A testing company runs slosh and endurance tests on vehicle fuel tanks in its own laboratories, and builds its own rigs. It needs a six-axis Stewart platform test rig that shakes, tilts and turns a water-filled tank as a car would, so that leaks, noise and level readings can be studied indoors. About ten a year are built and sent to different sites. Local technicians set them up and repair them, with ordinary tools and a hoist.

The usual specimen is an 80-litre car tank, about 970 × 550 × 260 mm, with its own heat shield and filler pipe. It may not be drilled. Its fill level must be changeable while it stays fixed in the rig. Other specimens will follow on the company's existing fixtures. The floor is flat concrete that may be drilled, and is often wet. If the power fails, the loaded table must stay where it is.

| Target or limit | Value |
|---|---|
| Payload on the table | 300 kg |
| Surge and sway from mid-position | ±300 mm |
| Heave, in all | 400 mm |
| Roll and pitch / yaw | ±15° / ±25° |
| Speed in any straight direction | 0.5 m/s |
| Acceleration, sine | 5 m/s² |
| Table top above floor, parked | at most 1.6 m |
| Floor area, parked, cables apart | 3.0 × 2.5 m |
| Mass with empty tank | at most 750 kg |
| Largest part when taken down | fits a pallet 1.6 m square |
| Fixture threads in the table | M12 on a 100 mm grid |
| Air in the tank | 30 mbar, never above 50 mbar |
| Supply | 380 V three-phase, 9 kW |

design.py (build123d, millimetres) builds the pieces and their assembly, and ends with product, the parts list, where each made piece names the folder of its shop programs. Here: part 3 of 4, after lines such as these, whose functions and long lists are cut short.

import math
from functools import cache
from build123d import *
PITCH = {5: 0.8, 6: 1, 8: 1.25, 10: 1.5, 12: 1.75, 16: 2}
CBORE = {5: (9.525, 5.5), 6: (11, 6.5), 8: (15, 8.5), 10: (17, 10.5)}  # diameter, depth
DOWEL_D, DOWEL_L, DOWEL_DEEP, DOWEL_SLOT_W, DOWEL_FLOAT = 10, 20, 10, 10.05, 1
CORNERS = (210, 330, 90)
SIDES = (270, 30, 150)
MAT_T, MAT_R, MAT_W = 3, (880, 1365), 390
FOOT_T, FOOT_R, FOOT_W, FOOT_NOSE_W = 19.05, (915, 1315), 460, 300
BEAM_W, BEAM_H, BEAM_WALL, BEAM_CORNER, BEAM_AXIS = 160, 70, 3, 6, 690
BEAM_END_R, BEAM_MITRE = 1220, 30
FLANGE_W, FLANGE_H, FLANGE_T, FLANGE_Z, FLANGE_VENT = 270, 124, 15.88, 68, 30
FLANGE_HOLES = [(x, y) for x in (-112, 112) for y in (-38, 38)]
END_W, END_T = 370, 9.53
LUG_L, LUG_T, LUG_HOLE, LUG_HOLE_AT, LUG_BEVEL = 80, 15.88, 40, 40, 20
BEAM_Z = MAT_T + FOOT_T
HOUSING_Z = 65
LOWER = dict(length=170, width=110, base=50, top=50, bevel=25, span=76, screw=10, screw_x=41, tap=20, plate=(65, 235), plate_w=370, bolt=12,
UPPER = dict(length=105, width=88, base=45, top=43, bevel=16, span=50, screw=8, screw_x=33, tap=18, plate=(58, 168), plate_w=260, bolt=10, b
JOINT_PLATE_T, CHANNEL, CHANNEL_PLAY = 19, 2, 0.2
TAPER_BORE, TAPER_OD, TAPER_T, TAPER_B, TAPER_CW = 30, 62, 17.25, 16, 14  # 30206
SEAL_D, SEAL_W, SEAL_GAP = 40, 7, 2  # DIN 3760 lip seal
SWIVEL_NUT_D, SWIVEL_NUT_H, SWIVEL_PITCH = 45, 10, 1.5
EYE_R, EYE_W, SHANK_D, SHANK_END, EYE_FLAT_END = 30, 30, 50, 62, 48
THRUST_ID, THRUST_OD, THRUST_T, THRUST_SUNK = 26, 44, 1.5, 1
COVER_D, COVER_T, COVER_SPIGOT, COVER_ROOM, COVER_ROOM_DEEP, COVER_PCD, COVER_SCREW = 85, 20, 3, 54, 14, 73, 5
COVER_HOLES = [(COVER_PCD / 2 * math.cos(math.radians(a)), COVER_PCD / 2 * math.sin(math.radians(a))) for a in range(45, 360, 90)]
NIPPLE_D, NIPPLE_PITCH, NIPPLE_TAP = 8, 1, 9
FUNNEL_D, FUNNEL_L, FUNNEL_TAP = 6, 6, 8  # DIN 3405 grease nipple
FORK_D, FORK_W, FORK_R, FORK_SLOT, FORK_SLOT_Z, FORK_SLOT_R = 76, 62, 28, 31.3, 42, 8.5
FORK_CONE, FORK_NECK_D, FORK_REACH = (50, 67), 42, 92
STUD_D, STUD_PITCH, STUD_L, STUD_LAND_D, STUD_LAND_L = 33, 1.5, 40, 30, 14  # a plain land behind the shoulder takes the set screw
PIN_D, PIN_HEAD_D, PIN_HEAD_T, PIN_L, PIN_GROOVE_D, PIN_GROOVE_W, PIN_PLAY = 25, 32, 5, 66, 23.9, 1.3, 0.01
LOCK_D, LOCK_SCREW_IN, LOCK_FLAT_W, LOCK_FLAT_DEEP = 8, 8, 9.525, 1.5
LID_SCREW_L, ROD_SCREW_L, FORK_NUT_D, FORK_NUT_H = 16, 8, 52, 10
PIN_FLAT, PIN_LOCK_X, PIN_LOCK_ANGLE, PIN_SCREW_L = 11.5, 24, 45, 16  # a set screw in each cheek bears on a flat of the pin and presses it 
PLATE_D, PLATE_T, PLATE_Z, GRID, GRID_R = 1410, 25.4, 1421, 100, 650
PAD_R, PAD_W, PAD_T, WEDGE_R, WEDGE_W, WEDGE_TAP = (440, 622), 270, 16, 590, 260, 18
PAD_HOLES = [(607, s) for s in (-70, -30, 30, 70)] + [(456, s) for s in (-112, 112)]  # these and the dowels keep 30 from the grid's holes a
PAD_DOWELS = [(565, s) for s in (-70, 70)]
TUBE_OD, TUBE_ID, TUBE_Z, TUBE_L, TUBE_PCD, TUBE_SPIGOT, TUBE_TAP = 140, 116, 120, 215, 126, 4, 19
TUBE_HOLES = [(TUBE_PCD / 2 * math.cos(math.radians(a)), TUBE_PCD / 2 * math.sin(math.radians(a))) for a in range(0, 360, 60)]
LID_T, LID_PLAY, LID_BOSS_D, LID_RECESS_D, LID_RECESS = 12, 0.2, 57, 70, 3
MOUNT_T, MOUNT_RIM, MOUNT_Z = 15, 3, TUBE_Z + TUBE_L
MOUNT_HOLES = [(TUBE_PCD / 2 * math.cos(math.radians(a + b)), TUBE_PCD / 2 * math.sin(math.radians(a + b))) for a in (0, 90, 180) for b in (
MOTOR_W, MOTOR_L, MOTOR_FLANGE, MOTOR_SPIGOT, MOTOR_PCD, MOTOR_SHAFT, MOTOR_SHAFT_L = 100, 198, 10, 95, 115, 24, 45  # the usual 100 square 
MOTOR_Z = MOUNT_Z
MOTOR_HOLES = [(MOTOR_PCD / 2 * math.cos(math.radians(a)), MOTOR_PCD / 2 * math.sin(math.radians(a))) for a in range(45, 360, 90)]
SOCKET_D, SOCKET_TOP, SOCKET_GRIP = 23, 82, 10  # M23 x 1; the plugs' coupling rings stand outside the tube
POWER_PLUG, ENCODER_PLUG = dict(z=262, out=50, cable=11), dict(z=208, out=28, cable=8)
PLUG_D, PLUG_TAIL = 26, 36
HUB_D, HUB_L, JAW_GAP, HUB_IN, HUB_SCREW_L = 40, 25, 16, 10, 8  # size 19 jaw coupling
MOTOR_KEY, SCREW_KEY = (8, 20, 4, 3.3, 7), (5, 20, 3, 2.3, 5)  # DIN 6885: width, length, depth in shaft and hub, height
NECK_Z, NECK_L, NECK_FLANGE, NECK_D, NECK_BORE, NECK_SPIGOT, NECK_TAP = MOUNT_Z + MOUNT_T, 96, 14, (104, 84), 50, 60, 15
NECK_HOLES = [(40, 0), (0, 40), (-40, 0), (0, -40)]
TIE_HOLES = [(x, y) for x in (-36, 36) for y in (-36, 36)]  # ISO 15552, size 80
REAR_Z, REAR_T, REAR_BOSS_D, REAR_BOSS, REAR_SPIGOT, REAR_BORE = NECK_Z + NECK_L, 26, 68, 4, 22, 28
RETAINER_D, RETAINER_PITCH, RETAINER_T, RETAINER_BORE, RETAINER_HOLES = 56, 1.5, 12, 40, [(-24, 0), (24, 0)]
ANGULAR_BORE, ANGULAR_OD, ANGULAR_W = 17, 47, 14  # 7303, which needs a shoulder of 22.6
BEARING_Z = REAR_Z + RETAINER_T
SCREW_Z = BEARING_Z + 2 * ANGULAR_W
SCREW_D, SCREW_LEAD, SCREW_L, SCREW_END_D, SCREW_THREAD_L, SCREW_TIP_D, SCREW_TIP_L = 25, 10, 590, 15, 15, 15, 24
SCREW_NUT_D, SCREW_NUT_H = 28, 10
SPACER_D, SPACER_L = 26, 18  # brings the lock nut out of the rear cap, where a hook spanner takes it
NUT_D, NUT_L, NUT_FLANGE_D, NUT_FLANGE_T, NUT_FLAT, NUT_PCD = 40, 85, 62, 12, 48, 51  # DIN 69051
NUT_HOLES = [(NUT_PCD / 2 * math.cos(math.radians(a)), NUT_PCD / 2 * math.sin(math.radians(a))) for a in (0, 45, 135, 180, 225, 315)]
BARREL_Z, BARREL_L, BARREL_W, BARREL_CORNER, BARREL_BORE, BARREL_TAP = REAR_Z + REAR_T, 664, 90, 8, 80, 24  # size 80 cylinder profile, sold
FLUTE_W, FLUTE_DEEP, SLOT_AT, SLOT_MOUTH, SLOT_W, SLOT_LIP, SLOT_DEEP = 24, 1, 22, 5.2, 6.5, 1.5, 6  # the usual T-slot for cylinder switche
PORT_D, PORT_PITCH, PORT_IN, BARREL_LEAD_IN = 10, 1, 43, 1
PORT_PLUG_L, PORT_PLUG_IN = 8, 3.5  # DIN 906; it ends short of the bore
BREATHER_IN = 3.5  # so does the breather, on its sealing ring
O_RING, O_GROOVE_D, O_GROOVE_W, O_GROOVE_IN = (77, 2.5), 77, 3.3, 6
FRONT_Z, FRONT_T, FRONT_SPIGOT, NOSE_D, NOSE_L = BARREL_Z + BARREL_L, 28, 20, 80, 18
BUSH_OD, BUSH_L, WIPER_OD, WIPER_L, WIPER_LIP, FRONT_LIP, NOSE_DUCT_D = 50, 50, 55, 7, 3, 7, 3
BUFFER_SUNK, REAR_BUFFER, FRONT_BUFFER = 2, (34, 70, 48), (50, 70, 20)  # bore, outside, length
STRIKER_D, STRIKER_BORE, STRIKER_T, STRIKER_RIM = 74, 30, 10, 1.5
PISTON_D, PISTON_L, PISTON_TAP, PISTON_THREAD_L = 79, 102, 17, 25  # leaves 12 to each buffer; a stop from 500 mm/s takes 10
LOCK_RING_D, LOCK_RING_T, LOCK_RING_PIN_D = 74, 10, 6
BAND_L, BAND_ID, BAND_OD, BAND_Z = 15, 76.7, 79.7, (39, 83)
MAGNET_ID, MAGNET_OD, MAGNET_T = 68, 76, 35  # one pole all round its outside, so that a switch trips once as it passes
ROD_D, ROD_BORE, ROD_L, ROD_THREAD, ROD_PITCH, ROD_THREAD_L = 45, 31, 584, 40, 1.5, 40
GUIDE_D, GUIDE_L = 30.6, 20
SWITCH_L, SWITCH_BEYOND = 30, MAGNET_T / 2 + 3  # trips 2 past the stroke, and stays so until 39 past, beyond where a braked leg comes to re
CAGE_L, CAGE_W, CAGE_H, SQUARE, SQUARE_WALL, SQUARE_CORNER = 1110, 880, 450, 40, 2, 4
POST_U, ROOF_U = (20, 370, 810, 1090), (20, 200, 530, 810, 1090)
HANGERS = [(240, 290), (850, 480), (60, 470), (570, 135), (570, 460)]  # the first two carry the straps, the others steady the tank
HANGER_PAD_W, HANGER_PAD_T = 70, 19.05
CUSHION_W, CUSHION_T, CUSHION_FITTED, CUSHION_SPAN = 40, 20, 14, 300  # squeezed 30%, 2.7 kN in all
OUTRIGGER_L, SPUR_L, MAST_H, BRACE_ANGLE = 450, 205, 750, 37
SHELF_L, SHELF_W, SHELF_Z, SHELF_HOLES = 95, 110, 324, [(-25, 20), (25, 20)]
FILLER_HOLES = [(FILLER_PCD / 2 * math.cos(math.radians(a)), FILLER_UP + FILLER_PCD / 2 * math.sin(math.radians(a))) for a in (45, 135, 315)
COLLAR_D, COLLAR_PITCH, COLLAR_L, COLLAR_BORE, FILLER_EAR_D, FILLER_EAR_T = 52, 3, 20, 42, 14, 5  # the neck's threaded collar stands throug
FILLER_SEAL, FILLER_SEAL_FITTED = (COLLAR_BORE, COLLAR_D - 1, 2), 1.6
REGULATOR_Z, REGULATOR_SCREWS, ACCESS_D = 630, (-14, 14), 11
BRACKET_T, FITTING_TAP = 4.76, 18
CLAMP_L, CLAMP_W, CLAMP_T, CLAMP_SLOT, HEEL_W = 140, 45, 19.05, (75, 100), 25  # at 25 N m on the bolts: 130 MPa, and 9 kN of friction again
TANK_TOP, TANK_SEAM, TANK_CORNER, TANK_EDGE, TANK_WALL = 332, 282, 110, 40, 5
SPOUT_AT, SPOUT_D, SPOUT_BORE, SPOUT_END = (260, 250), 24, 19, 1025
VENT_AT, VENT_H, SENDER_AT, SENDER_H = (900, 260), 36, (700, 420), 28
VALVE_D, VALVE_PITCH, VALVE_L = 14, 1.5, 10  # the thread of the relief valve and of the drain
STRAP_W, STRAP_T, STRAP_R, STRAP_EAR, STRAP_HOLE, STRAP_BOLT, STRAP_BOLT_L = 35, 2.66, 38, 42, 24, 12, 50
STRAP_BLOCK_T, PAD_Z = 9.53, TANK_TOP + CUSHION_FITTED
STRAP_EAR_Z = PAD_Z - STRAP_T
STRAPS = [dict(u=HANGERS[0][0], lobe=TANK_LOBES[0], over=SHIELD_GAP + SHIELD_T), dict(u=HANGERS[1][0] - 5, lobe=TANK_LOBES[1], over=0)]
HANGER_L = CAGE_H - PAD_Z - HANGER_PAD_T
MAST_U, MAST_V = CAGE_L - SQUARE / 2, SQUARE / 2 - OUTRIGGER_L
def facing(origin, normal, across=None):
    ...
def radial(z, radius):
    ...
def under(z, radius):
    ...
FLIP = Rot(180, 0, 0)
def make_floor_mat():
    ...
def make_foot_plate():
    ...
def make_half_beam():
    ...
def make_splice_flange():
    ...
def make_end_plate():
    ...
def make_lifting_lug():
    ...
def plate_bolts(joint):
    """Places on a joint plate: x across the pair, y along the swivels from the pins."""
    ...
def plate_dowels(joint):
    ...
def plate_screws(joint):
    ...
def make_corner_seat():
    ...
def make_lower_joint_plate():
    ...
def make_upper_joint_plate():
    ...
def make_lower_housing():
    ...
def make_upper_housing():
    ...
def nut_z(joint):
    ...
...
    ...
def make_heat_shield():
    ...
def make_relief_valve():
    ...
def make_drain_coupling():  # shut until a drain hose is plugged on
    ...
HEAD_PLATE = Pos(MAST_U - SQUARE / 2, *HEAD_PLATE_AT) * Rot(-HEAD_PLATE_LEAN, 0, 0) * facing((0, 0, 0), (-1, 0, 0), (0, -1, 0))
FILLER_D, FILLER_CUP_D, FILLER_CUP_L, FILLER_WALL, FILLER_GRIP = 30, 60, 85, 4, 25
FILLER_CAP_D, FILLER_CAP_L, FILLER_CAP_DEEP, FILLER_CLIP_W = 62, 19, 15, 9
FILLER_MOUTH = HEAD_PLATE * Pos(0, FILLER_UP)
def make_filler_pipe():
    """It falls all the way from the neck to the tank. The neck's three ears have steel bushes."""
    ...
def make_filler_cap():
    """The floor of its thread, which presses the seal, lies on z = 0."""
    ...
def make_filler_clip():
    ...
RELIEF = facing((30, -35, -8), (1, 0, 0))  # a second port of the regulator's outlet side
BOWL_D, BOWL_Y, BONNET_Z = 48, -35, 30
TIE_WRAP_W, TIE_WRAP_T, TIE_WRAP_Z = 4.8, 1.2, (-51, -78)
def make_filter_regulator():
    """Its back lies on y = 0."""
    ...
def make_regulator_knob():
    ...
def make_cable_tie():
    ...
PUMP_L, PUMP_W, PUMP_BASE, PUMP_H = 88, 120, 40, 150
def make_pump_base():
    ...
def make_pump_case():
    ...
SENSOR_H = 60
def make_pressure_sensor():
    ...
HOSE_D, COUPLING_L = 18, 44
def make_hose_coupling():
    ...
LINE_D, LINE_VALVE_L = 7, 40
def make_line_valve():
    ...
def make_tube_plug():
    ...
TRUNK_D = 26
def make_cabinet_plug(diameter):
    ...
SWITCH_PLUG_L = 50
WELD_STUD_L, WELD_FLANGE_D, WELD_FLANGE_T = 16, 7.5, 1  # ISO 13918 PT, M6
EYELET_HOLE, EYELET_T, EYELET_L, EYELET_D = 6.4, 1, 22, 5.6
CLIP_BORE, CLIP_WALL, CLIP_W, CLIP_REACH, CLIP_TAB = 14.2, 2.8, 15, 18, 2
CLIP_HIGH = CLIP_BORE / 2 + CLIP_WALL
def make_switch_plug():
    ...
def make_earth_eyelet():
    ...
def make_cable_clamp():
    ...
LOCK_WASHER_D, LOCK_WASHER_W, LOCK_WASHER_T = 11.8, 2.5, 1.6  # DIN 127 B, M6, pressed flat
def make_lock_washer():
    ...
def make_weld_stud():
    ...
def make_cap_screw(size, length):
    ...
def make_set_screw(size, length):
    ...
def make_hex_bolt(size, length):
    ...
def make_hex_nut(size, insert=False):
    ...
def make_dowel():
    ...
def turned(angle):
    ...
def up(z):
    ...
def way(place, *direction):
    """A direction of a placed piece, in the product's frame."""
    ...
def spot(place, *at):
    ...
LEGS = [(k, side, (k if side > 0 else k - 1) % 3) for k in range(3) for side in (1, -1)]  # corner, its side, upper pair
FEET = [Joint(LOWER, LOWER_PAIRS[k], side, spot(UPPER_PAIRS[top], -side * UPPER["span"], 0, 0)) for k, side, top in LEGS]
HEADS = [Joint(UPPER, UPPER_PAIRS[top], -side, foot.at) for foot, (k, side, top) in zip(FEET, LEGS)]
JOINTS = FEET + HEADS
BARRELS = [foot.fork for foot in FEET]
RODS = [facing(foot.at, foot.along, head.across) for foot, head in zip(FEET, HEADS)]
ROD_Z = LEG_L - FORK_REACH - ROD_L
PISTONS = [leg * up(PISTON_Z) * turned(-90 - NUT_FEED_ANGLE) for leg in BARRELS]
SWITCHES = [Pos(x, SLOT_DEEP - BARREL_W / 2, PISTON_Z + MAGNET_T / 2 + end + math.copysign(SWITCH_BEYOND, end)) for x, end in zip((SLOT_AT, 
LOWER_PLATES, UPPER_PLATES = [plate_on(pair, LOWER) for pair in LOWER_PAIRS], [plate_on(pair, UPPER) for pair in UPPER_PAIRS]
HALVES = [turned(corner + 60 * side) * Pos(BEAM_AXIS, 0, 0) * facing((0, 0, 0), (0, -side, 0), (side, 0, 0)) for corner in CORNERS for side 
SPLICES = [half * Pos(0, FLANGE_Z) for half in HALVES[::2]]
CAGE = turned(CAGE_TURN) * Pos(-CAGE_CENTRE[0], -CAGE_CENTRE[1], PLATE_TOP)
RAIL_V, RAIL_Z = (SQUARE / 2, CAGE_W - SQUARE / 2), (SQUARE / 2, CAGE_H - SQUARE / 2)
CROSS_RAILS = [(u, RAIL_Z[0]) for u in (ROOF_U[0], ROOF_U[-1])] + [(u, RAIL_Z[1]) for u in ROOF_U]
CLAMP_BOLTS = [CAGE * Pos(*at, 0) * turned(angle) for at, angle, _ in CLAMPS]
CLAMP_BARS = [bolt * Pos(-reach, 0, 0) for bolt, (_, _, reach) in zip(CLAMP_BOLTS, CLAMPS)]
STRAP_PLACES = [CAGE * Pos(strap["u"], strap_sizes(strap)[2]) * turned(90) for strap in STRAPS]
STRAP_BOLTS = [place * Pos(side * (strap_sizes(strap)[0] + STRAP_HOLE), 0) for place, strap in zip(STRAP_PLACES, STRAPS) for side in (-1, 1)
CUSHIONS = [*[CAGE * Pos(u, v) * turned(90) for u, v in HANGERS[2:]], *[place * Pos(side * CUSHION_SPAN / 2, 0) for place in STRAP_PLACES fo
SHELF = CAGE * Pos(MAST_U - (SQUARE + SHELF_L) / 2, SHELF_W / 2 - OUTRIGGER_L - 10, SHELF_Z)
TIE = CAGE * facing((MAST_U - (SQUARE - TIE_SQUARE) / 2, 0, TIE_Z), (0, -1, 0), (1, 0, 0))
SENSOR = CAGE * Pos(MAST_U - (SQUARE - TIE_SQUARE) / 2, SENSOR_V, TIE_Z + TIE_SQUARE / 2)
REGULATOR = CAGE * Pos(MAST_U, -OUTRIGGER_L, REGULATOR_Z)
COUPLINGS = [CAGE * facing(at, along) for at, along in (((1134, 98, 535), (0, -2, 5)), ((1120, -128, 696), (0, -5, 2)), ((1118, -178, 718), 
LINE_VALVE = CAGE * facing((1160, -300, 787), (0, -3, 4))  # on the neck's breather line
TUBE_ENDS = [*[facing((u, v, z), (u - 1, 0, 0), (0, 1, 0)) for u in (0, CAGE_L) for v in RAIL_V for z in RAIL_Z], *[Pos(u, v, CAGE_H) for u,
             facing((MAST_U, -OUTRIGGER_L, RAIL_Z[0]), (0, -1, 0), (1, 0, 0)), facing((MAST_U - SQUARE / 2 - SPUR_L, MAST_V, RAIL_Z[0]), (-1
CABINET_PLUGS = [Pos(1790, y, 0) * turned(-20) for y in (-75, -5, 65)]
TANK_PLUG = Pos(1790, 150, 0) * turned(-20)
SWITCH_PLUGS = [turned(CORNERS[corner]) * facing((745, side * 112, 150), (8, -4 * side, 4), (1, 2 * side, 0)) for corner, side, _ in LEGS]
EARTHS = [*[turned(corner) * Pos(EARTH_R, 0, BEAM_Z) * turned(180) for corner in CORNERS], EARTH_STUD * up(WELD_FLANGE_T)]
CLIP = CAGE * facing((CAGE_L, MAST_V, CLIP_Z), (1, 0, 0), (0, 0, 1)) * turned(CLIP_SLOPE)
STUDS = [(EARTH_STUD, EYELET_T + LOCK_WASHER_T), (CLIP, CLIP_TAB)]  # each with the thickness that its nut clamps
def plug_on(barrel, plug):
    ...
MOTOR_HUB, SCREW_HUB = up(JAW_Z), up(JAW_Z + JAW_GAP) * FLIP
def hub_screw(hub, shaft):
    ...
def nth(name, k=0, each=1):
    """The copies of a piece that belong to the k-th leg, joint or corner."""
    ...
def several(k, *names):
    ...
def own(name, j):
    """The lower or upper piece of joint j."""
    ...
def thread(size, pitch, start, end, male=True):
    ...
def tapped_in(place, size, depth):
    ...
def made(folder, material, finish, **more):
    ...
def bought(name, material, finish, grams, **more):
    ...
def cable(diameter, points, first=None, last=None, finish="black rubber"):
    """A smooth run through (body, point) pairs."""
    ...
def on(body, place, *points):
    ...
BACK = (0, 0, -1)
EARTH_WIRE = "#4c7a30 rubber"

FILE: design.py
TRUNK_STARTS = [turned(corner) * Pos(815, s, 140) * Rot(lean, 180 + out, 0) * turned(90) for corner, (s, lean, out) in zip(CORNERS, ((0, 0, 35), (30, -25, 5), (0, 0, 35)))]
TRUNKS = [[(-600, -385, 22), (-470, -470, 13), (-340, -460, 13), (-230, -360, 13), (-150, -190, 13), (-25, -85, 13), (170, -85, 42), (375, 15, 42)],
          [(660, -455, 18), (570, -510, 13), (420, -535, 13), (265, -490, 13), (140, -370, 13), (90, -215, 13), (150, -100, 13), (290, -45, 13)],
          [(-60, 680, 20), (-150, 425, 13), (-150, 254, 13), (-42, 80, 13), (119, -10, 13), (298, 15, 13)]]
FAR_RUN = [(430, 60, 32), (555, 175, 100), (680, 215, 114), (825, 228, 102), (1030, 185, 13), (1260, 170, 13), (1500, 95, 13)]  # over the right-hand beam


def trunk(k):
    """The spiral wrap round the seven cables of a corner, up to the cabinet's plug."""
    shift, plug = (-30, -62, 5)[k], CABINET_PLUGS[(1, 0, 2)[k]]
    floor = TRUNKS[k] + [(x, y + shift, z) for x, y, z in FAR_RUN[k == 0:]]
    return cable(TRUNK_D, [*on("base", TRUNK_STARTS[k], (0, 0, 0)), *on("base", Pos(), *floor), *on("base", plug, (0, 0, TRUNK_D / 2 + 8))], way(TRUNK_STARTS[k], 0, 0, 1), way(plug, 1, 0, 0))


def into_trunk(diameter, points, first, corner, x, y):
    """A cable that goes on inside its corner's wrap, at x, y from the middle."""
    across, inside = way(TRUNK_STARTS[corner], 1, 0, 0), []
    for body, at, direction in trunk(corner)["through"]:
        across = (across - direction * across.dot(direction)).normalized()
        inside.append([body, at + across * x + direction.cross(across) * y, direction])
    run = cable(diameter, [*points, inside[0][:2]], first)
    return {**run, "through": run["through"][:-1] + inside}


def leg_cables(k):
    """Power with brake, encoder, and two switch leads that share a plug."""
    leg, body, (corner, side, _) = BARRELS[k], f"barrel {k + 1}", LEGS[k]
    down, onward, runs = way(leg, *BACK), way(SWITCH_PLUGS[k], 0, 0, 1), []
    for plug, x, y in ((POWER_PLUG, 6, 0), (ENCODER_PLUG, 0, 8.5)):
        out = SOCKET_GRIP - SOCKET_TOP - plug["out"]
        runs.append(into_trunk(plug["cable"], on(body, leg, (0, out, plug["z"] - PLUG_TAIL), (0, out - 2, 155)), down, corner, side * x, side * y))
    for switch, x in zip(SWITCHES, (2, -2)):
        slot, _, z = switch.position
        deep = SLOT_DEEP / 2 + 0.5 - BARREL_W / 2
        lead = on(body, leg, (slot, deep, z - SWITCH_L / 2), (slot, deep, BARREL_Z + 62), (slot, deep, BARREL_Z + 50), (slot, deep - 14, BARREL_Z + 5), (slot + side * 20, -130, 380))
        loop = on("base", turned(CORNERS[corner]), (680 - slot, side * 165, 215), (690 - slot, side * 140, 135 + slot / 2))
        runs.append(cable(2.5, [*lead, *loop, *on("base", SWITCH_PLUGS[k], (x, 0, 0))], down, onward))
    bow = on("base", turned(CORNERS[corner]), (812, side * 38, 174))
    return [*runs, into_trunk(4.5, [*on("base", SWITCH_PLUGS[k], (0, 0, SWITCH_PLUG_L)), *bow], onward, corner, side * 7.2, side * 8)]


def from_eyelet(body, place):
    return on(body, place, (EYELET_L, 0, EYELET_D / 2))


def corner_earth(k):
    rise = on("base", turned(CORNERS[k]), (890, 0, 45), (880, 0, 115), (865, 10, 175), (835, 15, 180))
    return {**into_trunk(4, from_eyelet("base", EARTHS[k]) + rise, way(EARTHS[k], 1, 0, 0), k, -7.2, 8), "finish": EARTH_WIRE}


def coil(start, end, diameter):
    """Spare cable in flat turns on the floor, for the cage's whole travel; the angles run clockwise."""
    return on("base", Pos(1360, 335) * turned(-20), *[((235 - a / 36) * math.cos(math.radians(a)), -85 * math.sin(math.radians(a)), diameter * (0.6 + (a - start) / 330)) for a in range(start, end, 45)])

def tank_lines():
    """Air goes from the pump through the regulator (30 mbar) and the vent hose into the tank. A thin hose leads on to the gauge, whose switch stops the pump at 40 mbar
    by a lead in the arched conduit. The relief valve on the regulator's outlet opens at 45 mbar; the limit of 50 is 2.2 kN on the tank's top."""
    rise, sender = way(CAGE, 0, 0, 1), (*SENDER_AT, TANK_TOP + SENDER_H)
    regulator, across, into_plug = spot(CAGE.inverse() * REGULATOR, -30, -35, 20), way(CAGE, 0, 1, 0), way(TANK_PLUG, 1, 0, 0)

    def clamped(offset):
        return on("platform", CLIP, *[(-CLIP_REACH, y, WELD_FLANGE_T + CLIP_HIGH + offset) for y in (-26, -9, 9, 26)])

    def coupled(k):
        return on("platform", COUPLINGS[k], (0, 0, -COUPLING_L / 2), (0, 0, COUPLING_L / 2))

    to_mast = on("platform", CAGE, sender, (790, 430, 385), (960, 410, 380), (1060, 330, 300), (1135, 161, 152), (1135, 20, 106), (1135, -245, 120))
    hanging = on("base", Pos(), (1120, 10, 1245), (1150, 40, 1025), (1125, 80, 845), (1045, 120, 665), (1010, 160, 490), (1085, 220, 290), (1230, 400, 45))
    harness = cable(9, [*to_mast, *clamped(2.5), *hanging, *coil(270, 720, 9), *on("base", TANK_PLUG, (0, 6, 13))], rise, into_plug)
    apart = on("base", Pos(), (1150, 170, 790), (1165, 230, 625), (1290, 410, 415), (1480, 990, 130), (1600, 1210, 2), (1710, 1100, 2), (1920, 945, 2), (2070, 720, 2), (1900, 470, 2), (1690, 310, 2), (1700, 200, 8))
    earth = cable(4, [*from_eyelet("platform", EARTHS[3]), *on("platform", CAGE, (MAST_U, -200, 44), (1100, -290, 62), (1121, -355, 95)), clamped(2.5)[0]], -across, finish=EARTH_WIRE)
    tied = harness["through"][len(to_mast):len(to_mast) + 6]
    return [
        cable(10, [*on("platform", SHELF, (16, 10, BRACKET_T + PUMP_H + 18)), *on("platform", CAGE, (1062, -398, 550), (1118, -401, 580), (1168, -440, 625)), *on("platform", REGULATOR, (30, -35, 20))], rise, way(CAGE, -1, 0, 0)),
        cable(HOSE_D, [*on("platform", CAGE, (VENT_AT[0] + 24, VENT_AT[1], TANK_TOP + 20), (1040, 235, 345), (1140, 175, 345), (1165, 140, 420)), *coupled(0), *on("platform", CAGE, (1130, 50, 612), (1125, -35, 660)),
                       *coupled(1), *coupled(2), *on("platform", CAGE, (1110, -236, 790), (1090, -280, 762)), *coupled(3), *on("platform", CAGE, (1005, -440, 657), tuple(regulator))], way(CAGE, 1, 0, 0), way(CAGE, 1, 0, 0)),
        cable(LINE_D, [*on("platform", CAGE, (1140, -394, 805), (1150, -372, 830), (1158, -335, 831)), *on("platform", LINE_VALVE, (0, 0, LINE_VALVE_L / 2), (0, 0, -LINE_VALVE_L / 2)),
                       *on("platform", CAGE, (1200, -250, 738), (1205, -224, 700), (1205, -236, 682), (1200, -270, 690), (1183, -300, 728))]),
        cable(2.5, [*on("platform", CAGE, (377, 635, 235), (422, 640, 215), (501, 640, 198), (585, 640, 184), (790, 640, 100), (900, 560, 58), (935, 330, 66), (1000, 160, 66), (1050, 30, 52), (1055, -90, 48), (1072, -118, 46)),
                    *from_eyelet("platform", EARTHS[3])], last=across),  # earths the heat shield
        cable(12, on("platform", CAGE, (205, 400, TANK_TOP), (200, 400, 375), (165, 400, 395), (130, 400, 372), (125, 400, TANK_TOP)), rise, -rise),
        cable(16, [*on("platform", SENSOR, (0, 0, SENSOR_H)), *on("platform", CAGE, (1075, -278, 465), (1055, -325, 520), (1030, -375, 550)), *on("platform", SHELF, (0, 10, BRACKET_T + PUMP_H + 18))], rise, -rise),
        cable(6, [*on("platform", SENSOR, (0, 24, 12)), *on("platform", CAGE, (1078, -150, 344), (1062, -50, 346), (1052, 20, 350), (990, 130, 352), (915, 185, 352), (VENT_AT[0], VENT_AT[1] - 24, 352))], across, across),
        harness,
        {**earth, "through": earth["through"][:-1] + tied + cable(4, [tied[-1][:2], *apart, *on("base", TANK_PLUG, (0, 14, 13))], last=into_plug)["through"][1:]},
        cable(5, [*on("platform", SHELF, (PUMP_L / 2 + 2, 30, 25)), *on("platform", CAGE, (1118, -374, 310), (1118, -376, 135)), *clamped(-4.5), *on("platform", CAGE, (1118, -468, 15)),
                  *on("base", Pos(), (1000, 40, 1050), (995, 80, 840), (985, 130, 595), (1065, 200, 295), (1110, 340, 40)), *coil(225, 1080, 5), *on("base", TANK_PLUG, (0, -8, 13))], way(CAGE, 1, 0, 0), into_plug)]


if __name__ == "__main__":
    mat, foot_plate, beam, flange, end_plate, lug, seat = make_floor_mat(), make_foot_plate(), make_half_beam(), make_splice_flange(), make_end_plate(), make_lifting_lug(), make_corner_seat()
    lower_plate, upper_plate, lower_housing, upper_housing = make_lower_joint_plate(), make_upper_joint_plate(), make_lower_housing(), make_upper_housing()
    lower_shaft, upper_shaft, cover, fork, pin = make_lower_swivel_shaft(), make_upper_swivel_shaft(), make_housing_cover(), make_fork(), make_joint_pin()
    taper_outer, taper_inner, needle_cup, needles, nipple = make_taper_outer_ring(), make_taper_inner_ring(), make_needle_cup(), make_needles(), make_grease_nipple()
    seal, swivel_nut, thrust_washer = make_lip_seal(SEAL_D, TAPER_OD, SEAL_W), make_lock_nut(TAPER_BORE, SWIVEL_NUT_D, SWIVEL_NUT_H), make_ring(THRUST_ID, THRUST_OD, THRUST_T)
    pin_clip, tip_clip = make_circlip(PIN_GROOVE_D, 1.2, 3, 4.4), make_circlip(14.3, 1, 2.2, 3.6)
    funnel, port_plug, fork_nut, lock_ring = make_funnel_nipple(), make_set_screw(PORT_D, PORT_PLUG_L), make_lock_nut(STUD_D, FORK_NUT_D, FORK_NUT_H), make_rod_lock_ring()
    spacer, striker, hose_coupling, dust_cap, cable_tie = make_screw_spacer(), make_striker_ring(), make_hose_coupling(), make_dust_cap(), make_cable_tie()
    lid, tube, motor_plate, neck, rear_cap, retainer = make_foot_lid(), make_motor_tube(), make_motor_plate(), make_coupling_housing(), make_rear_cap(), make_bearing_retainer()
    barrel, front_cap, piston, rod, guide, rear_buffer, front_buffer = make_barrel(), make_front_cap(), make_piston(), make_rod(), make_tip_guide(), make_rear_buffer(), make_front_buffer()
    motor, rotor, screw, ball_nut, angular_inner, angular_outer = make_servo_motor(), make_servo_rotor(), make_ball_screw(), make_ball_nut(), make_angular_inner_ring(), make_angular_outer_ring()
    motor_hub, screw_hub, spider = make_coupling_hub(MOTOR_SHAFT, MOTOR_KEY, 0), make_coupling_hub(SCREW_END_D, SCREW_KEY, 60), make_coupling_spider()
    motor_key, screw_key, screw_nut = make_key(MOTOR_KEY), make_key(SCREW_KEY), make_lock_nut(ANGULAR_BORE, SCREW_NUT_D, SCREW_NUT_H)
    bush, wiper, guide_band, magnet, o_ring = make_ring(ROD_D, BUSH_OD, BUSH_L, 0.6), make_wiper(), make_guide_band(), make_ring(MAGNET_ID, MAGNET_OD, MAGNET_T, 0.5), make_o_ring()
    power_plug, encoder_plug, switch, breather, cabinet_plug = make_motor_plug(POWER_PLUG), make_motor_plug(ENCODER_PLUG), make_limit_switch(), make_breather(), make_cabinet_plug(TRUNK_D)
    wedge, long_rail, cross_rail, post, hanger, pad, strap_bar = make_wedge(), make_long_rail(), make_cross_rail(), make_post(), make_hanger(), make_hanger_pad(), make_strap_bar()
    tube_plug, clamp_bar, heel, washer, dowel = make_tube_plug(), make_clamp_bar(), make_clamp_heel(), make_ring(13, 24, 2.5), make_dowel()
    m5x25, m6x10, m6x12, m6x16, m6x20, m6x25, m6x30, m8x25, m10x25, m10x35, m10x60, m12x35 = (make_cap_screw(*size) for size in ((5, 25), (6, 10), (6, 12), (6, 16), (6, 20), (6, 25), (6, 30), (8, 25), (10, 25), (10, 35), (10, 60), (12, 35)))
    set5x8, lid_set_screw, rod_set_screw, pin_set_screw = make_set_screw(5, HUB_SCREW_L), *(make_set_screw(LOCK_D, length) for length in (LID_SCREW_L, ROD_SCREW_L, PIN_SCREW_L))
    splice_bolt, splice_nut, clamp_bolt, strap_bolt, strap_nut = make_hex_bolt(16, 50), make_hex_nut(16), make_hex_bolt(12, 80), make_hex_bolt(STRAP_BOLT, STRAP_BOLT_L), make_hex_nut(STRAP_BOLT, True)
    strap_block, cushion, switch_plug, stud, eyelet, stud_nut = make_strap_block(), make_tank_cushion(), make_switch_plug(), make_weld_stud(), make_earth_eyelet(), make_hex_nut(6, True)
    lock_washer, plate_face = make_lock_washer(), JOINT_PLATE_T + CHANNEL

    assembly = Compound(children=[
        *[turned(a) * Pos(MAT_R[0], 0, 0) * mat for a in CORNERS],  # Floor mat
        *[turned(a) * Pos(FOOT_R[0], 0, MAT_T) * foot_plate for a in CORNERS],  # Foot plate
        *[half * facing((0, BEAM_Z + BEAM_H / 2, FLANGE_T), (0, -side, 0), (0, 0, 1)) * beam for half, (_, side, _) in zip(HALVES, LEGS)],  # Half beam
        *[half * Pos(0, FLANGE_Z) * flange for half in HALVES],  # Splice flange
        *[turned(a) * facing((BEAM_END_R, 0, BEAM_Z + BEAM_H / 2), (1, 0, 0), (0, 1, 0)) * end_plate for a in CORNERS],  # End plate
        *[turned(a) * facing((BEAM_END_R + END_T, LUG_T / 2, BEAM_Z), (0, -1, 0), (1, 0, 0)) * lug for a in CORNERS],  # Lifting lug
        *[place * seat for place in LOWER_PLATES],  # Corner seat
        *[splice * Pos(x, y, FLANGE_T) * splice_bolt for splice in SPLICES for x, y in FLANGE_HOLES],  # Splice bolt
        *[splice * Pos(x, y, -FLANGE_T) * FLIP * splice_nut for splice in SPLICES for x, y in FLANGE_HOLES],  # Splice nut
        *[place * lower_plate for place in LOWER_PLATES],  # Lower joint plate
        *[place * upper_plate for place in UPPER_PLATES],  # Upper joint plate
        *[place * Pos(x, y, plate_face) * m12x35 for place in LOWER_PLATES for x, y in plate_bolts(LOWER)],  # Lower plate screw
        *[place * Pos(x, y, plate_face) * m10x35 for place in UPPER_PLATES for x, y in plate_bolts(UPPER)],  # Upper plate screw
        *[place * Pos(x, y, -DOWEL_DEEP) * dowel for places, joint in ((LOWER_PLATES, LOWER), (UPPER_PLATES, UPPER)) for place in places for x, y in plate_dowels(joint)],  # Plate dowel
        *[place * Pos(x, y, CBORE[10][1]) * FLIP * m10x25 for place in LOWER_PLATES for x, y in plate_screws(LOWER)],  # Lower housing screw
        *[place * Pos(x, y, CBORE[8][1]) * FLIP * m8x25 for place in UPPER_PLATES for x, y in plate_screws(UPPER)],  # Upper housing screw
        *[j.housing * up(HOUSING_Z) * lower_housing for j in FEET],  # Lower housing
        *[j.housing * up(HOUSING_Z) * upper_housing for j in HEADS],  # Upper housing
        *[j.shaft * lower_shaft for j in FEET],  # Lower swivel shaft
        *[j.shaft * upper_shaft for j in HEADS],  # Upper swivel shaft
        *[j.housing * place * taper_outer for j in JOINTS for place in j.bearings],  # Taper bearing outer ring
        *[j.housing * place * taper_inner for j in JOINTS for place in j.bearings],  # Taper bearing inner ring
        *[j.housing * up(HOUSING_Z + SEAL_W) * FLIP * seal for j in JOINTS],  # Swivel seal
        *[j.shaft * up(nut_z(j.sizes)) * swivel_nut for j in JOINTS],  # Swivel lock nut
        *[j.rear * cover for j in JOINTS],  # Housing cover
        *[j.rear * Pos(x, y, COVER_T - CBORE[5][1]) * m5x25 for j in JOINTS for x, y in COVER_HOLES],  # Cover screw
        *[j.nipple * nipple for j in JOINTS],  # Grease nipple
        *[j.nipple * dust_cap for j in JOINTS],  # Dust cap
        *[j.pin * needle_cup for j in JOINTS],  # Needle bearing cup
        *[j.pin * needles for j in JOINTS],  # Needle bearing needles
        *[j.pin * side * up(EYE_W / 2 - THRUST_SUNK) * thrust_washer for j in JOINTS for side in (Pos(), FLIP)],  # Thrust washer
        *[j.fork * fork for j in JOINTS],  # Fork
        *[j.pin * up(FORK_W / 2) * pin for j in JOINTS],  # Joint pin
        *[j.pin * up(FORK_W / 2 + PIN_GROOVE[1] + 0.05) * pin_clip for j in JOINTS],  # Pin circlip
        *[j.pin * up(FORK_W / 2 + PIN_HEAD_T) * funnel for j in JOINTS],  # Pin grease nipple
        *[lock * up(PIN_FLAT + PIN_SCREW_L - FORK_R) * pin_set_screw for j in JOINTS for lock in j.locks],  # Pin set screw
        *[leg * up(TUBE_Z - LID_T) * lid for leg in BARRELS],  # Foot lid
        *[leg * Pos(x, y, TUBE_Z - LID_T) * FLIP * m6x25 for leg in BARRELS for x, y in TUBE_HOLES],  # Lid screw
        *[j.fork * FORK_FLAT * up(LID_SCREW_L) * lid_set_screw for j in FEET],  # Lid set screw
        *[leg * up(TUBE_Z - LID_T + LID_SEAT) * fork_nut for leg in BARRELS],  # Fork nut
        *[j.fork * under(FORK_REACH + LOCK_SCREW_IN, STUD_LAND_D / 2 + ROD_SCREW_L) * rod_set_screw for j in HEADS],  # Rod set screw
        *[leg * up(TUBE_Z) * tube for leg in BARRELS],  # Motor tube
        *[leg * up(MOUNT_Z) * motor_plate for leg in BARRELS],  # Motor plate
        *[leg * Pos(x, y, NECK_Z - CBORE[6][1]) * m6x25 for leg in BARRELS for x, y in MOUNT_HOLES],  # Tube screw
        *[leg * Pos(x, y, MOUNT_Z + TUBE_SPIGOT + CBORE[6][1]) * FLIP * m6x16 for leg in BARRELS for x, y in NECK_HOLES],  # Motor plate screw
        *[leg * up(MOTOR_Z) * motor for leg in BARRELS],  # Servo motor
        *[leg * up(MOTOR_Z) * rotor for leg in BARRELS],  # Servo rotor
        *[leg * Pos(x, y, MOTOR_Z - MOTOR_FLANGE) * FLIP * m6x25 for leg in BARRELS for x, y in MOTOR_HOLES],  # Motor screw
        *[plug_on(leg, POWER_PLUG) * power_plug for leg in BARRELS],  # Power plug
        *[plug_on(leg, ENCODER_PLUG) * encoder_plug for leg in BARRELS],  # Encoder plug
        *[leg * up(MOTOR_Z) * MOTOR_KEY_AT * motor_key for leg in BARRELS],  # Motor key
        *[leg * up(SCREW_Z) * SCREW_KEY_AT * screw_key for leg in BARRELS],  # Screw key
        *[leg * MOTOR_HUB * motor_hub for leg in BARRELS],  # Coupling motor hub
        *[leg * SCREW_HUB * screw_hub for leg in BARRELS],  # Coupling screw hub
        *[leg * MOTOR_HUB * spider for leg in BARRELS],  # Coupling spider
        *[leg * hub_screw(hub, shaft) * set5x8 for leg in BARRELS for hub, shaft in ((MOTOR_HUB, MOTOR_SHAFT), (SCREW_HUB, SCREW_END_D))],  # Hub set screw
        *[leg * up(NECK_Z) * neck for leg in BARRELS],  # Coupling housing
        *[leg * Pos(x, y, NECK_Z + NECK_BODY) * FLIP * m10x60 for leg in BARRELS for x, y in TIE_HOLES],  # Rear cap screw
        *[leg * up(REAR_Z) * rear_cap for leg in BARRELS],  # Rear cap
        *[leg * up(REAR_Z) * retainer for leg in BARRELS],  # Bearing retainer
        *[leg * up(BEARING_Z + k * ANGULAR_W) * angular_outer for leg in BARRELS for k in (0, 1)],  # Screw bearing outer ring
        *[leg * up(BEARING_Z + k * ANGULAR_W) * angular_inner for leg in BARRELS for k in (0, 1)],  # Screw bearing inner ring
        *[leg * up(BEARING_Z - SPACER_L) * spacer for leg in BARRELS],  # Screw spacer
        *[leg * up(BEARING_Z - SPACER_L) * FLIP * screw_nut for leg in BARRELS],  # Screw lock nut
        *[leg * up(SCREW_Z) * screw for leg in BARRELS],  # Ball screw
        *[leg * up(SCREW_Z + SCREW_L) * guide for leg in BARRELS],  # Tip guide
        *[leg * up(SCREW_Z + SCREW_L + GUIDE_L + 0.15) * tip_clip for leg in BARRELS],  # Tip circlip
        *[leg * up(REAR_Z + REAR_TOP - BUFFER_SUNK) * rear_buffer for leg in BARRELS],  # Rear buffer
        *[leg * up(FRONT_Z - FRONT_SPIGOT + BUFFER_SUNK - FRONT_BUFFER[2]) * front_buffer for leg in BARRELS],  # Front buffer
        *[leg * up(z + O_GROOVE_W / 2) * o_ring for leg in BARRELS for z in (REAR_Z + REAR_GROOVE[1], FRONT_Z + FRONT_GROOVE[1])],  # Cap O-ring
        *[leg * up(BARREL_Z) * barrel for leg in BARRELS],  # Barrel
        *[leg * up(BARREL_Z) * port * breather for leg in BARRELS for port in PORTS],  # Breather plug
        *[leg * up(BARREL_Z) * GREASE_PORT * up(PORT_PLUG_L - PORT_PLUG_IN) * port_plug for leg in BARRELS],  # Grease port plug
        *[leg * place * switch for leg in BARRELS for place in SWITCHES],  # Limit switch
        *[leg * up(FRONT_Z) * front_cap for leg in BARRELS],  # Front cap
        *[leg * Pos(x, y, FRONT_Z + FRONT_T - CBORE[10][1]) * m10x35 for leg in BARRELS for x, y in TIE_HOLES],  # Front cap screw
        *[leg * up(FRONT_Z + BUSH_TOP - BUSH_L) * bush for leg in BARRELS],  # Rod bush
        *[leg * up(FRONT_Z + FRONT_TOP - WIPER_L) * wiper for leg in BARRELS],  # Rod wiper seal
        *[leg * up(FRONT_Z) * NOSE_FEED * funnel for leg in BARRELS],  # Nose grease nipple
        *[place * ball_nut for place in PISTONS],  # Ball nut
        *[place * NUT_FEED * funnel for place in PISTONS],  # Nut grease nipple
        *[place * up(-NUT_FLANGE_T) * striker for place in PISTONS],  # Striker ring
        *[place * Pos(x, y, CBORE[6][1] - NUT_FLANGE_T - STRIKER_T) * FLIP * m6x30 for place in PISTONS for x, y in NUT_HOLES],  # Ball nut screw
        *[place * piston for place in PISTONS],  # Piston
        *[place * up(z) * guide_band for place in PISTONS for z in BAND_Z],  # Guide band
        *[place * magnet for place in PISTONS],  # Ring magnet
        *[place * up(PISTON_L) * lock_ring for place in PISTONS],  # Rod lock ring
        *[leg * up(ROD_Z) * rod for leg in RODS],  # Rod
        *[turned(a) * WEDGE_AT * wedge for a in SIDES],  # Wedge
        *[Pos(x, y, PLATE_Z - PAD_T) * FLIP * m10x35 for x, y in on_sides(PAD_HOLES)],  # Wedge screw
        *[Pos(x, y, PLATE_Z - DOWEL_DEEP) * dowel for x, y in on_sides(PAD_DOWELS)],  # Wedge dowel
        up(PLATE_Z) * make_top_plate(),  # Top plate-1
        *[CAGE * facing((0, v, z), (1, 0, 0), (0, 1, 0)) * long_rail for z in RAIL_Z for v in RAIL_V],  # Long rail
        *[CAGE * facing((u, SQUARE, z), (0, 1, 0), (1, 0, 0)) * cross_rail for u, z in CROSS_RAILS],  # Cross rail
        *[CAGE * Pos(u, v, SQUARE) * post for v in RAIL_V for u in POST_U],  # Post
        *[CAGE * Pos(u, v, CAGE_H - HANGER_L) * hanger for u, v in HANGERS],  # Hanger
        *[CAGE * Pos(u, v, PAD_Z) * pad for u, v in HANGERS[2:]],  # Hanger pad
        *[place * up(PAD_Z) * strap_bar for place in STRAP_PLACES],  # Strap bar
        *[place * up(PAD_Z) * cushion for place in CUSHIONS],  # Tank cushion
        CAGE * facing((MAST_U, 0, RAIL_Z[0]), (0, -1, 0), (1, 0, 0)) * make_outrigger(),  # Outrigger-1
        CAGE * facing((MAST_U - SQUARE / 2, MAST_V, RAIL_Z[0]), (-1, 0, 0), (0, 1, 0)) * make_spur(),  # Spur-1
        CAGE * Pos(MAST_U, MAST_V, SQUARE) * make_mast(),  # Mast-1
        CAGE * Pos(MAST_U - SQUARE / 2 - BRACE_RUN, MAST_V, SQUARE) * Rot(0, BRACE_ANGLE, 0) * make_brace(),  # Brace-1
        TIE * make_tie(),  # Tie-1
        SHELF * make_shelf(),  # Shelf-1
        CAGE * HEAD_PLATE * make_head_plate(),  # Head plate-1
        *[CAGE * place * tube_plug for place in TUBE_ENDS],  # Tube plug
        *[place * up(SQUARE) * clamp_bar for place in CLAMP_BARS],  # Clamp bar
        *[place * Pos(CLAMP_L - HEEL_W / 2 - 5, 0, 0) * heel for place in CLAMP_BARS],  # Clamp heel
        *[place * up(SQUARE + CLAMP_T) * washer for place in CLAMP_BOLTS],  # Clamp washer
        *[place * up(SQUARE + CLAMP_T + 2.5) * clamp_bolt for place in CLAMP_BOLTS],  # Clamp bolt
        STRAP_PLACES[0] * up(strap_sizes(STRAPS[0])[1]) * make_front_strap(),  # Front strap-1
        STRAP_PLACES[1] * up(strap_sizes(STRAPS[1])[1]) * make_rear_strap(),  # Rear strap-1
        *[place * up(PAD_Z + HANGER_PAD_T) * strap_bolt for place in STRAP_BOLTS],  # Strap bolt
        *[place * up(STRAP_EAR_Z - STRAP_BLOCK_T) * strap_block for place in STRAP_BOLTS],  # Strap block
        *[place * up(STRAP_EAR_Z - STRAP_BLOCK_T) * FLIP * strap_nut for place in STRAP_BOLTS],  # Strap nut
        CAGE * make_fuel_tank(),  # Fuel tank-1
        CAGE * make_heat_shield(),  # Heat shield-1
        *[place * hose_coupling for place in COUPLINGS],  # Hose coupling
        CAGE * make_filler_pipe(),  # Filler pipe-1
        CAGE * facing((SPOUT_END - FILLER_GRIP / 2, *SPOUT_AT), (1, 0, 0), (0, 0, 1)) * make_filler_clip(),  # Filler clip-1

        *[CAGE * HEAD_PLATE * Pos(x, y, -FILLER_EAR_T) * FLIP * m6x10 for x, y in FILLER_HOLES],  # Filler screw
        CAGE * FILLER_MOUTH * up(COLLAR_L) * make_ring(*FILLER_SEAL),  # Filler seal-1
        CAGE * FILLER_MOUTH * up(COLLAR_L + FILLER_SEAL_FITTED) * make_filler_cap(),  # Filler cap-1
        CAGE * DRAIN * make_drain_coupling(),  # Drain coupling-1
        LINE_VALVE * make_line_valve(),  # Line valve-1
        REGULATOR * make_filter_regulator(),  # Filter regulator-1
        REGULATOR * Pos(0, BOWL_Y, BONNET_Z) * make_regulator_knob(),  # Regulator knob-1
        *[REGULATOR * up(z) * cable_tie for z in TIE_WRAP_Z],  # Cable tie
        REGULATOR * RELIEF * make_relief_valve(),  # Relief valve-1
        *[REGULATOR * radial(z, SQUARE_WALL) * m6x12 for z in REGULATOR_SCREWS],  # Regulator screw
        SHELF * up(BRACKET_T) * make_pump_base(),  # Test pump-1
        SHELF * up(BRACKET_T) * make_pump_case(),  # Test pump case-1
        *[SHELF * Pos(at) * FLIP * m6x20 for at in SHELF_HOLES],  # Pump screw
        SENSOR * make_pressure_sensor(),  # Pressure sensor-1
        SENSOR * up(-SQUARE_WALL) * FLIP * m6x16,  # Sensor screw-1
        *[place * stud for place, _ in STUDS],  # Weld stud
        *[place * eyelet for place in EARTHS],  # Earth eyelet
        *[place * up(EYELET_T) * lock_washer for place in EARTHS],  # Earth lock washer
        *[place * up(EYELET_T + LOCK_WASHER_T) * m6x12 for place in EARTHS[:3]],  # Earth screw
        CLIP * up(WELD_FLANGE_T) * make_cable_clamp(),  # Cable clamp-1
        *[place * up(WELD_FLANGE_T + grip) * stud_nut for place, grip in STUDS],  # Stud nut
        *[place * switch_plug for place in SWITCH_PLUGS],  # Switch plug
        *[place * cabinet_plug for place in CABINET_PLUGS],  # Cabinet plug
        TANK_PLUG * make_cabinet_plug(10),  # Tank harness plug-1
    ])

    STEEL, C45, ALLOY, ALU = "mild steel S235", "steel C45", "alloy steel 42CrMo4", "aluminium 6061-T6"  # the 42CrMo4 is bought quenched and tempered
    BLACK, BLUE, BLACK_ALU, RINGS = "black paint", "#2f6690 paint", "#202022 anodised aluminium", "bearing steel 100Cr6"
    SERVO = "AC servo motor 100 frame, 1.5 kW, 4.9 N m, 14.7 N m peak, 3000 rpm, 220 V, with 24 V spring brake 7.8 N m and multi-turn absolute encoder"
    BALL_SCREW = f"ball screw and nut 25 x 10, thread {SCREW_L} long, 29 kN, ends machined"
    ANGULAR, NEEDLE = "angular contact ball bearing 7303 2RS, 17 x 47 x 14, 15.9 kN", "drawn cup needle bearing HK2524 2RS, sealed, 25 x 32 x 24"
    TANK = "car fuel tank 80 l with heat shield and self-sealing drain coupling (the specimen)"
    PUMP = "diaphragm test pump 12 V 60 W, 40 l/min, with its own cut-out at 1 bar"
    AIR_SET = "low-pressure air filter regulator G3/8, relieving, 10 to 100 mbar"
    legs, joints, corner_numbers = range(6), range(12), range(3)
    fork_thread = thread(STUD_D, STUD_PITCH, sum(FORK_LAND[1:]), FORK_REACH + STUD_L)
    cage_copies = [*several(0, ("Long rail", 4), ("Cross rail", 7), ("Post", 8), ("Hanger", 5), ("Hanger pad", 3), ("Strap bar", 2), "Outrigger", "Spur", "Mast", "Brace", "Tie", "Shelf", "Head plate")]

    pieces = {
        "Floor mat": made("floor_mat", "rubber NBR", "#3a3a3a rubber"),
        "Foot plate": made("foot_plate", STEEL, BLACK),
        "Half beam": made("half_beam", STEEL, BLACK),
        "Splice flange": made("splice_flange", STEEL, BLACK),
        "End plate": made("end_plate", STEEL, BLACK),
        "Lifting lug": made("lifting_lug", STEEL, BLACK),
        "Corner seat": made("corner_seat", STEEL, BLACK),
        "Lower joint plate": made("lower_joint_plate", ALU, BLACK_ALU),
        "Upper joint plate": made("upper_joint_plate", ALU, BLACK_ALU),
        "Lower housing": made("lower_housing", ALU, BLACK_ALU),
        "Upper housing": made("upper_housing", ALU, BLACK_ALU),
        "Lower swivel shaft": made("lower_swivel_shaft", ALLOY, "blackened steel"),
        "Upper swivel shaft": made("upper_swivel_shaft", ALLOY, "blackened steel"),
        "Housing cover": made("housing_cover", ALU, BLACK_ALU),
        "Fork": made("fork", C45, "blackened steel", threads=[fork_thread]),
        "Joint pin": made("joint_pin", "case-hardening steel 16MnCr5", "blackened steel"),
        "Foot lid": made("foot_lid", ALU, BLACK_ALU),
        "Motor tube": made("motor_tube", ALU, BLACK_ALU),
        "Motor plate": made("motor_plate", ALU, BLACK_ALU),
        "Coupling housing": made("coupling_housing", ALU, BLACK_ALU),
        "Rear cap": made("rear_cap", ALU, BLACK_ALU, threads=[thread(RETAINER_D, RETAINER_PITCH, -REAR_BOSS, REAR_RELIEF[1], False)]),
        "Bearing retainer": made("bearing_retainer", C45, "blackened steel", threads=[thread(RETAINER_D, RETAINER_PITCH, 0, RETAINER_T)]),
        "Barrel": made("barrel", "aluminium 6063-T6", "anodised aluminium"),
        "Front cap": made("front_cap", ALU, BLACK_ALU),
        "Piston": made("piston", ALU, "aluminium", threads=[thread(ROD_THREAD, ROD_PITCH, PISTON_THREAD_Z, PISTON_L, False)]),
        "Rod": made("rod", C45, "chrome", threads=[thread(ROD_THREAD, ROD_PITCH, 0, ROD_RELIEF[1]), thread(STUD_D, STUD_PITCH, ROD_THREAD_END + ROD_INNER_RELIEF[2], ROD_L, False)]),
        "Rod lock ring": made("rod_lock_ring", C45, "blackened steel", threads=[thread(ROD_THREAD, ROD_PITCH, 0, LOCK_RING_T, False)]),
        "Striker ring": made("striker_ring", ALU, "aluminium"),
        "Screw spacer": made("screw_spacer", C45, "blackened steel"),
        "Tip guide": made("tip_guide", "acetal (POM)", "white plastic"),
        "Rear buffer": made("rear_buffer", "foam", "#d8b868 foam"),
        "Front buffer": made("front_buffer", "foam", "#d8b868 foam"),
        "Wedge": made("wedge", ALU, "#b8904c anodised aluminium"),
        "Top plate": made("top_plate", ALU, "aluminium"),
        **{name: made(name.lower().replace(" ", "_"), STEEL, BLUE) for name in ("Long rail", "Cross rail", "Post", "Hanger", "Hanger pad", "Strap bar", "Outrigger", "Spur", "Mast", "Brace", "Tie", "Shelf", "Head plate")},
        "Clamp bar": made("clamp_bar", STEEL, "blackened steel"),
        "Clamp heel": made("clamp_heel", STEEL, "blackened steel"),
        "Front strap": made("front_strap", STEEL, BLACK),
        "Rear strap": made("rear_strap", STEEL, BLACK),
        "Strap block": made("strap_block", STEEL, "blackened steel"),

        "Servo motor": bought(SERVO, "aluminium", "black paint", 4600, threads=[thread(SOCKET_D, 1, (0, -SOCKET_TOP, p["z"] - MOTOR_Z), (0, SOCKET_GRIP - SOCKET_TOP, p["z"] - MOTOR_Z)) for p in (POWER_PLUG, ENCODER_PLUG)]),
        "Servo rotor": bought(SERVO, "steel", "bright steel", 1400),
        "Power plug": bought("angled motor plug, keyed, 6 poles (U, V, W, PE, brake), 630 V 20 A", "zinc", "black plastic", 130, threads=[thread(SOCKET_D, 1, 0, SOCKET_GRIP, False)]),
        "Encoder plug": bought("angled encoder plug, keyed, 12 poles, shielded", "zinc", "black plastic", 100, threads=[thread(SOCKET_D, 1, 0, SOCKET_GRIP, False)]),
        "Ball screw": bought(BALL_SCREW, "bearing steel", "bright steel", 2320, threads=[thread(ANGULAR_BORE, 1, SCREW_THREAD_Z, SCREW_THREAD_Z + SCREW_THREAD_L + 1)]),
        "Ball nut": bought(BALL_SCREW, "bearing steel", "grey steel", 572, threads=[tapped_in(NUT_FEED, FUNNEL_D, FUNNEL_TAP)]),
        "Coupling motor hub": bought("jaw coupling hub size 19, bore 24 with keyway", "aluminium", "aluminium", 62, threads=[tapped_in(facing((-HUB_D / 2, 0, -HUB_IN), (-1, 0, 0)), 5, (HUB_D - MOTOR_SHAFT) / 2)]),
        "Coupling screw hub": bought("jaw coupling hub size 19, bore 15 with keyway", "aluminium", "aluminium", 82, threads=[tapped_in(facing((-HUB_D / 2, 0, -HUB_IN), (-1, 0, 0)), 5, (HUB_D - SCREW_END_D) / 2)]),
        "Coupling spider": bought("backlash-free coupling spider size 19, 98 Shore A, 21 N m", "polyurethane", "red plastic", 8),
        "Motor key": bought("parallel key DIN6885 A 8 x 7 x 20, steel C45", C45, "bright steel", 8),
        "Screw key": bought("parallel key DIN6885 A 5 x 5 x 20, steel C45", C45, "bright steel", 3.7),
        "Screw bearing outer ring": bought(ANGULAR, RINGS, "ground steel", 75),
        "Screw bearing inner ring": bought(ANGULAR, RINGS, "ground steel", 40),
        "Screw lock nut": bought("self-locking bearing lock nut M17x1", "steel", "blackened steel", 27, threads=[thread(ANGULAR_BORE, 1, 0, SCREW_NUT_H, False)]),
        "Swivel lock nut": bought("self-locking bearing lock nut M30x1.5", "steel", "blackened steel", 62, threads=[thread(TAPER_BORE, SWIVEL_PITCH, 0, SWIVEL_NUT_H, False)]),
        "Taper bearing outer ring": bought("taper roller bearing 30206, 30 x 62 x 17.25", RINGS, "ground steel", 76),
        "Taper bearing inner ring": bought("taper roller bearing 30206, 30 x 62 x 17.25", RINGS, "ground steel", 154),
        "Needle bearing cup": bought(NEEDLE, "case-hardened sheet steel", "bright steel", 24),
        "Needle bearing needles": bought(NEEDLE, RINGS, "bright steel", 15),
        "Thrust washer": bought("composite thrust washer 26 x 44 x 1.5, bronze and PTFE", "bronze", "bronze", 11),
        "Swivel seal": bought("rotary shaft seal 40 x 62 x 7, type A, nbr", "rubber NBR", "black rubber", 27),
        "Rod wiper seal": bought("rod wiper seal 45 x 55 x 7/10, steel cased, nbr", "rubber NBR", "black rubber", 14),
        "Rod bush": bought("wrapped composite bush 45 x 50 x 50", "mild steel strip with sintered bronze and PTFE lining", "bronze", 140),
        "Guide band": bought("piston guide tape 15 x 1.5, cut to length", "PTFE", "#e6dcb4 plastic", 14, flexible=True),
        "Ring magnet": bought(f"plastic-bonded ferrite ring magnet {MAGNET_OD} x {MAGNET_ID} x {MAGNET_T}, 0.24 T, magnetised radially, south pole outside", "ferrite", "dark grey plastic", 114),
        "Limit switch": bought("drop-in magnetic cylinder switch for T-slot with clamp screw, unipolar Hall element facing the bore, 4 mT, 24 V PNP, normally closed", "PA6", "black plastic", 1.5),
        "Breather plug": bought("sintered brass breather plug M10x1, with captive sealing ring", "brass", "brass", 8, threads=[thread(PORT_D, PORT_PITCH, -BREATHER_IN, 0)]),
        "Grease nipple": bought("grease nipple M8x1, DIN 71412 A, straight", "zinc steel", "blackened steel", 4.4, threads=[thread(NIPPLE_D, NIPPLE_PITCH, -5.5, 0)]),
        **{f"{name} grease nipple": bought("funnel grease nipple M6, DIN 3405 A", "zinc steel", "blackened steel", 1.7, threads=[thread(FUNNEL_D, PITCH[FUNNEL_D], -FUNNEL_L, 0)]) for name in ("Pin", "Nut", "Nose")},
        "Dust cap": bought("dust cap for a DIN 71412 grease nipple", "rubber NBR", "black rubber", 1.1),
        "Grease port plug": bought("taper screw plug DIN906 M10x1, steel, hexagon socket 5", STEEL, "zinc steel", 3.9, threads=[thread(PORT_D, PORT_PITCH, -PORT_PLUG_L, 0)]),
        "Fork nut": bought("slotted round nut M33x1.5, GB/T 812, 52 x 10, with thread lock", C45, "blackened steel", 93, threads=[thread(STUD_D, STUD_PITCH, 0, FORK_NUT_H, False)]),
        "Pin circlip": bought("shaft circlip DIN 471 25 x 1.2, groove 23.9 x 1.3", "spring steel", "blackened spring steel", 1.8, flexible=True),
        "Tip circlip": bought("shaft circlip DIN 471 15 x 1, groove 14.3 x 1.1", "spring steel", "blackened spring steel", 0.7, flexible=True),
        "Cap O-ring": {"bought": "ORING 77x2.5", "material": "rubber NBR"},
        "Tube plug": bought("ribbed insert for square tube 40 x 40 x 2", "LDPE", "#28506e plastic", 7),
        "Cabinet plug": bought("heavy-duty plug for two servo axes, keyed, 500 V 20 A", "aluminium", "dark grey paint", 450),
        "Switch plug": bought("in-line plug and socket for two sensor leads, keyed, 4 poles, screw terminals", "PA6", "black plastic", 25),
        "Weld stud": bought("weld stud M6 x 16, ISO 13918 PT, steel 4.8, copper plated", STEEL, "copper plated steel", 3, threads=[thread(6, 1, 2, WELD_STUD_L)]),
        "Earth eyelet": bought("bare crimp cable lug for 4 mm2, hole 6.4", "copper", "tin", 2),
        "Earth lock washer": bought("spring lock washer M6, DIN 127 B, 6.1 x 11.8 x 1.6", "zinc steel", "zinc steel", 0.85),
        "Cable clamp": bought("lined steel cable clamp for a 14 mm bundle", "zinc steel", "black rubber", 13),
        "Tank cushion": bought(f"self-adhesive firm EPDM foam pad {HANGER_PAD_W} x {CUSHION_W} x {CUSHION_T}, 140 kPa at 30%", "foam", "black foam", 12),
        "Tank harness plug": bought("heavy-duty plug, 10 poles, keyed", "aluminium", "dark grey paint", 200),
        "Fuel tank": bought(TANK, "HDPE", "#2c3036 plastic", 9000, prop=True),
        "Drain coupling": bought(TANK, "acetal (POM)", "black plastic", 13, prop=True),
        "Relief valve": bought("pressure relief valve M14x1.5, 8 mm seat, opens at 45 mbar, passes 40 l/min below 50 mbar", "brass", "black paint", 45, threads=[thread(VALVE_D, VALVE_PITCH, -VALVE_L, 0)]),
        "Hose coupling": bought("straight quick coupling for 18 mm vent hose", "PA12", "black plastic", 14),
        "Heat shield": bought(TANK, "aluminium", "aluminium", 600, prop=True),
        "Filler pipe": bought("filler pipe with neck, of the specimen", "HDPE", "#22303c plastic", 350, threads=[thread(COLLAR_D, COLLAR_PITCH, spot(FILLER_MOUTH, 0, 0, BRACKET_T), spot(FILLER_MOUTH, 0, 0, COLLAR_L))]),
        "Filler cap": bought("unvented screw-on fuel cap M52x3, with ratchet", "acetal (POM)", "#22303c plastic", 42, threads=[thread(COLLAR_D, COLLAR_PITCH, -FILLER_CAP_DEEP, 0, False)]),
        "Filler seal": bought("flat sealing ring 42 x 51 x 2, nbr", "rubber NBR", "black rubber", 1.6),
        "Filler clip": bought("worm drive hose clip DIN 3017, 25 to 40 x 9", "stainless steel 304", "stainless steel", 14),
        "Line valve": bought("in-line check valve for a 7 mm breather line", "PA12", "black plastic", 6),
        "Cable tie": bought("cable tie 4.8 x 370", "PA6", "white plastic", 2, flexible=True),
        "Filter regulator": bought(AIR_SET, "aluminium", "#8c9498 paint", 590,
                                   threads=[*[tapped_in(radial(z, 0), 6, FITTING_TAP) for z in REGULATOR_SCREWS], thread(VALVE_D, VALVE_PITCH, RELIEF.position, spot(RELIEF, 0, 0, -VALVE_L - 3), False)]),
        "Regulator knob": bought(AIR_SET, "acetal (POM)", "black plastic", 60),
        "Test pump": bought(PUMP, "PA6", "black plastic", 1500, threads=[tapped_in(Pos(at) * FLIP, 6, FITTING_TAP) for at in SHELF_HOLES]),
        "Test pump case": bought(PUMP, "ABS", "#c8b040 plastic", 400),
        "Pressure sensor": bought("tank pressure gauge head with hose port and cut-out contact, 40 mbar, 12 V 10 A", "PA6", "#2c3440 plastic", 150, threads=[tapped_in(FLIP, 6, FITTING_TAP)]),
        **{name: {"bought": f"ISO4762 {size} with thread lock", "finish": "blackened steel"} for size, names in {
            "M5x25": ["Cover screw"], "M6x10": ["Filler screw"], "M6x20": ["Pump screw"], "M6x25": ["Lid screw", "Tube screw", "Motor screw"], "M6x30": ["Ball nut screw"],
            "M6x16": ["Sensor screw", "Motor plate screw"], "M6x12": ["Regulator screw"], "M8x25": ["Upper housing screw"], "M10x25": ["Lower housing screw"],
            "M10x35": ["Upper plate screw", "Front cap screw", "Wedge screw"], "M10x60": ["Rear cap screw"], "M12x35": ["Lower plate screw"]}.items() for name in names},
        **{f"{name} set screw": {"bought": f"ISO4026 {size} with thread lock"} for name, size in (("Lid", f"M8x{LID_SCREW_L}"), ("Rod", f"M8x{ROD_SCREW_L}"), ("Pin", f"M8x{PIN_SCREW_L}"), ("Hub", "M5x8"))},
        "Earth screw": {"bought": "ISO4762 M6x12"},
        "Splice bolt": {"bought": "ISO4017 M16x50 with thread lock", "finish": "blackened steel"}, "Splice nut": {"bought": "ISO4032 M16", "finish": "blackened steel"},
        "Clamp bolt": {"bought": "ISO4017 M12x80 with thread lock"}, "Clamp washer": {"bought": "ISO7089 M12"},
        "Strap bolt": {"bought": f"ISO4017 M{STRAP_BOLT}x{STRAP_BOLT_L}", "finish": "blackened steel"}, "Strap nut": {"bought": f"ISO7040 M{STRAP_BOLT}", "finish": "blackened steel"}, "Stud nut": {"bought": "ISO7040 M6"},
        "Plate dowel": {"bought": f"ISO2338 {DOWEL_D}x{DOWEL_L}"}, "Wedge dowel": {"bought": f"ISO2338 {DOWEL_D}x{DOWEL_L}"},
    }

    in_housing = lambda j: [own("housing", j), *several(j, ("Taper bearing outer ring", 2), "Swivel seal", "Housing cover", ("Cover screw", 4), "Grease nipple", "Dust cap")]
    on_shaft = lambda j: [own("swivel shaft", j), *several(j, ("Taper bearing inner ring", 2), "Swivel lock nut", "Needle bearing cup", "Needle bearing needles", ("Thrust washer", 2))]
    on_fork = lambda j: several(j, "Fork", "Joint pin", ("Pin set screw", 2), "Pin circlip", "Pin grease nipple")
    bodies = {"base": nth("Foot plate", 0, 3)}
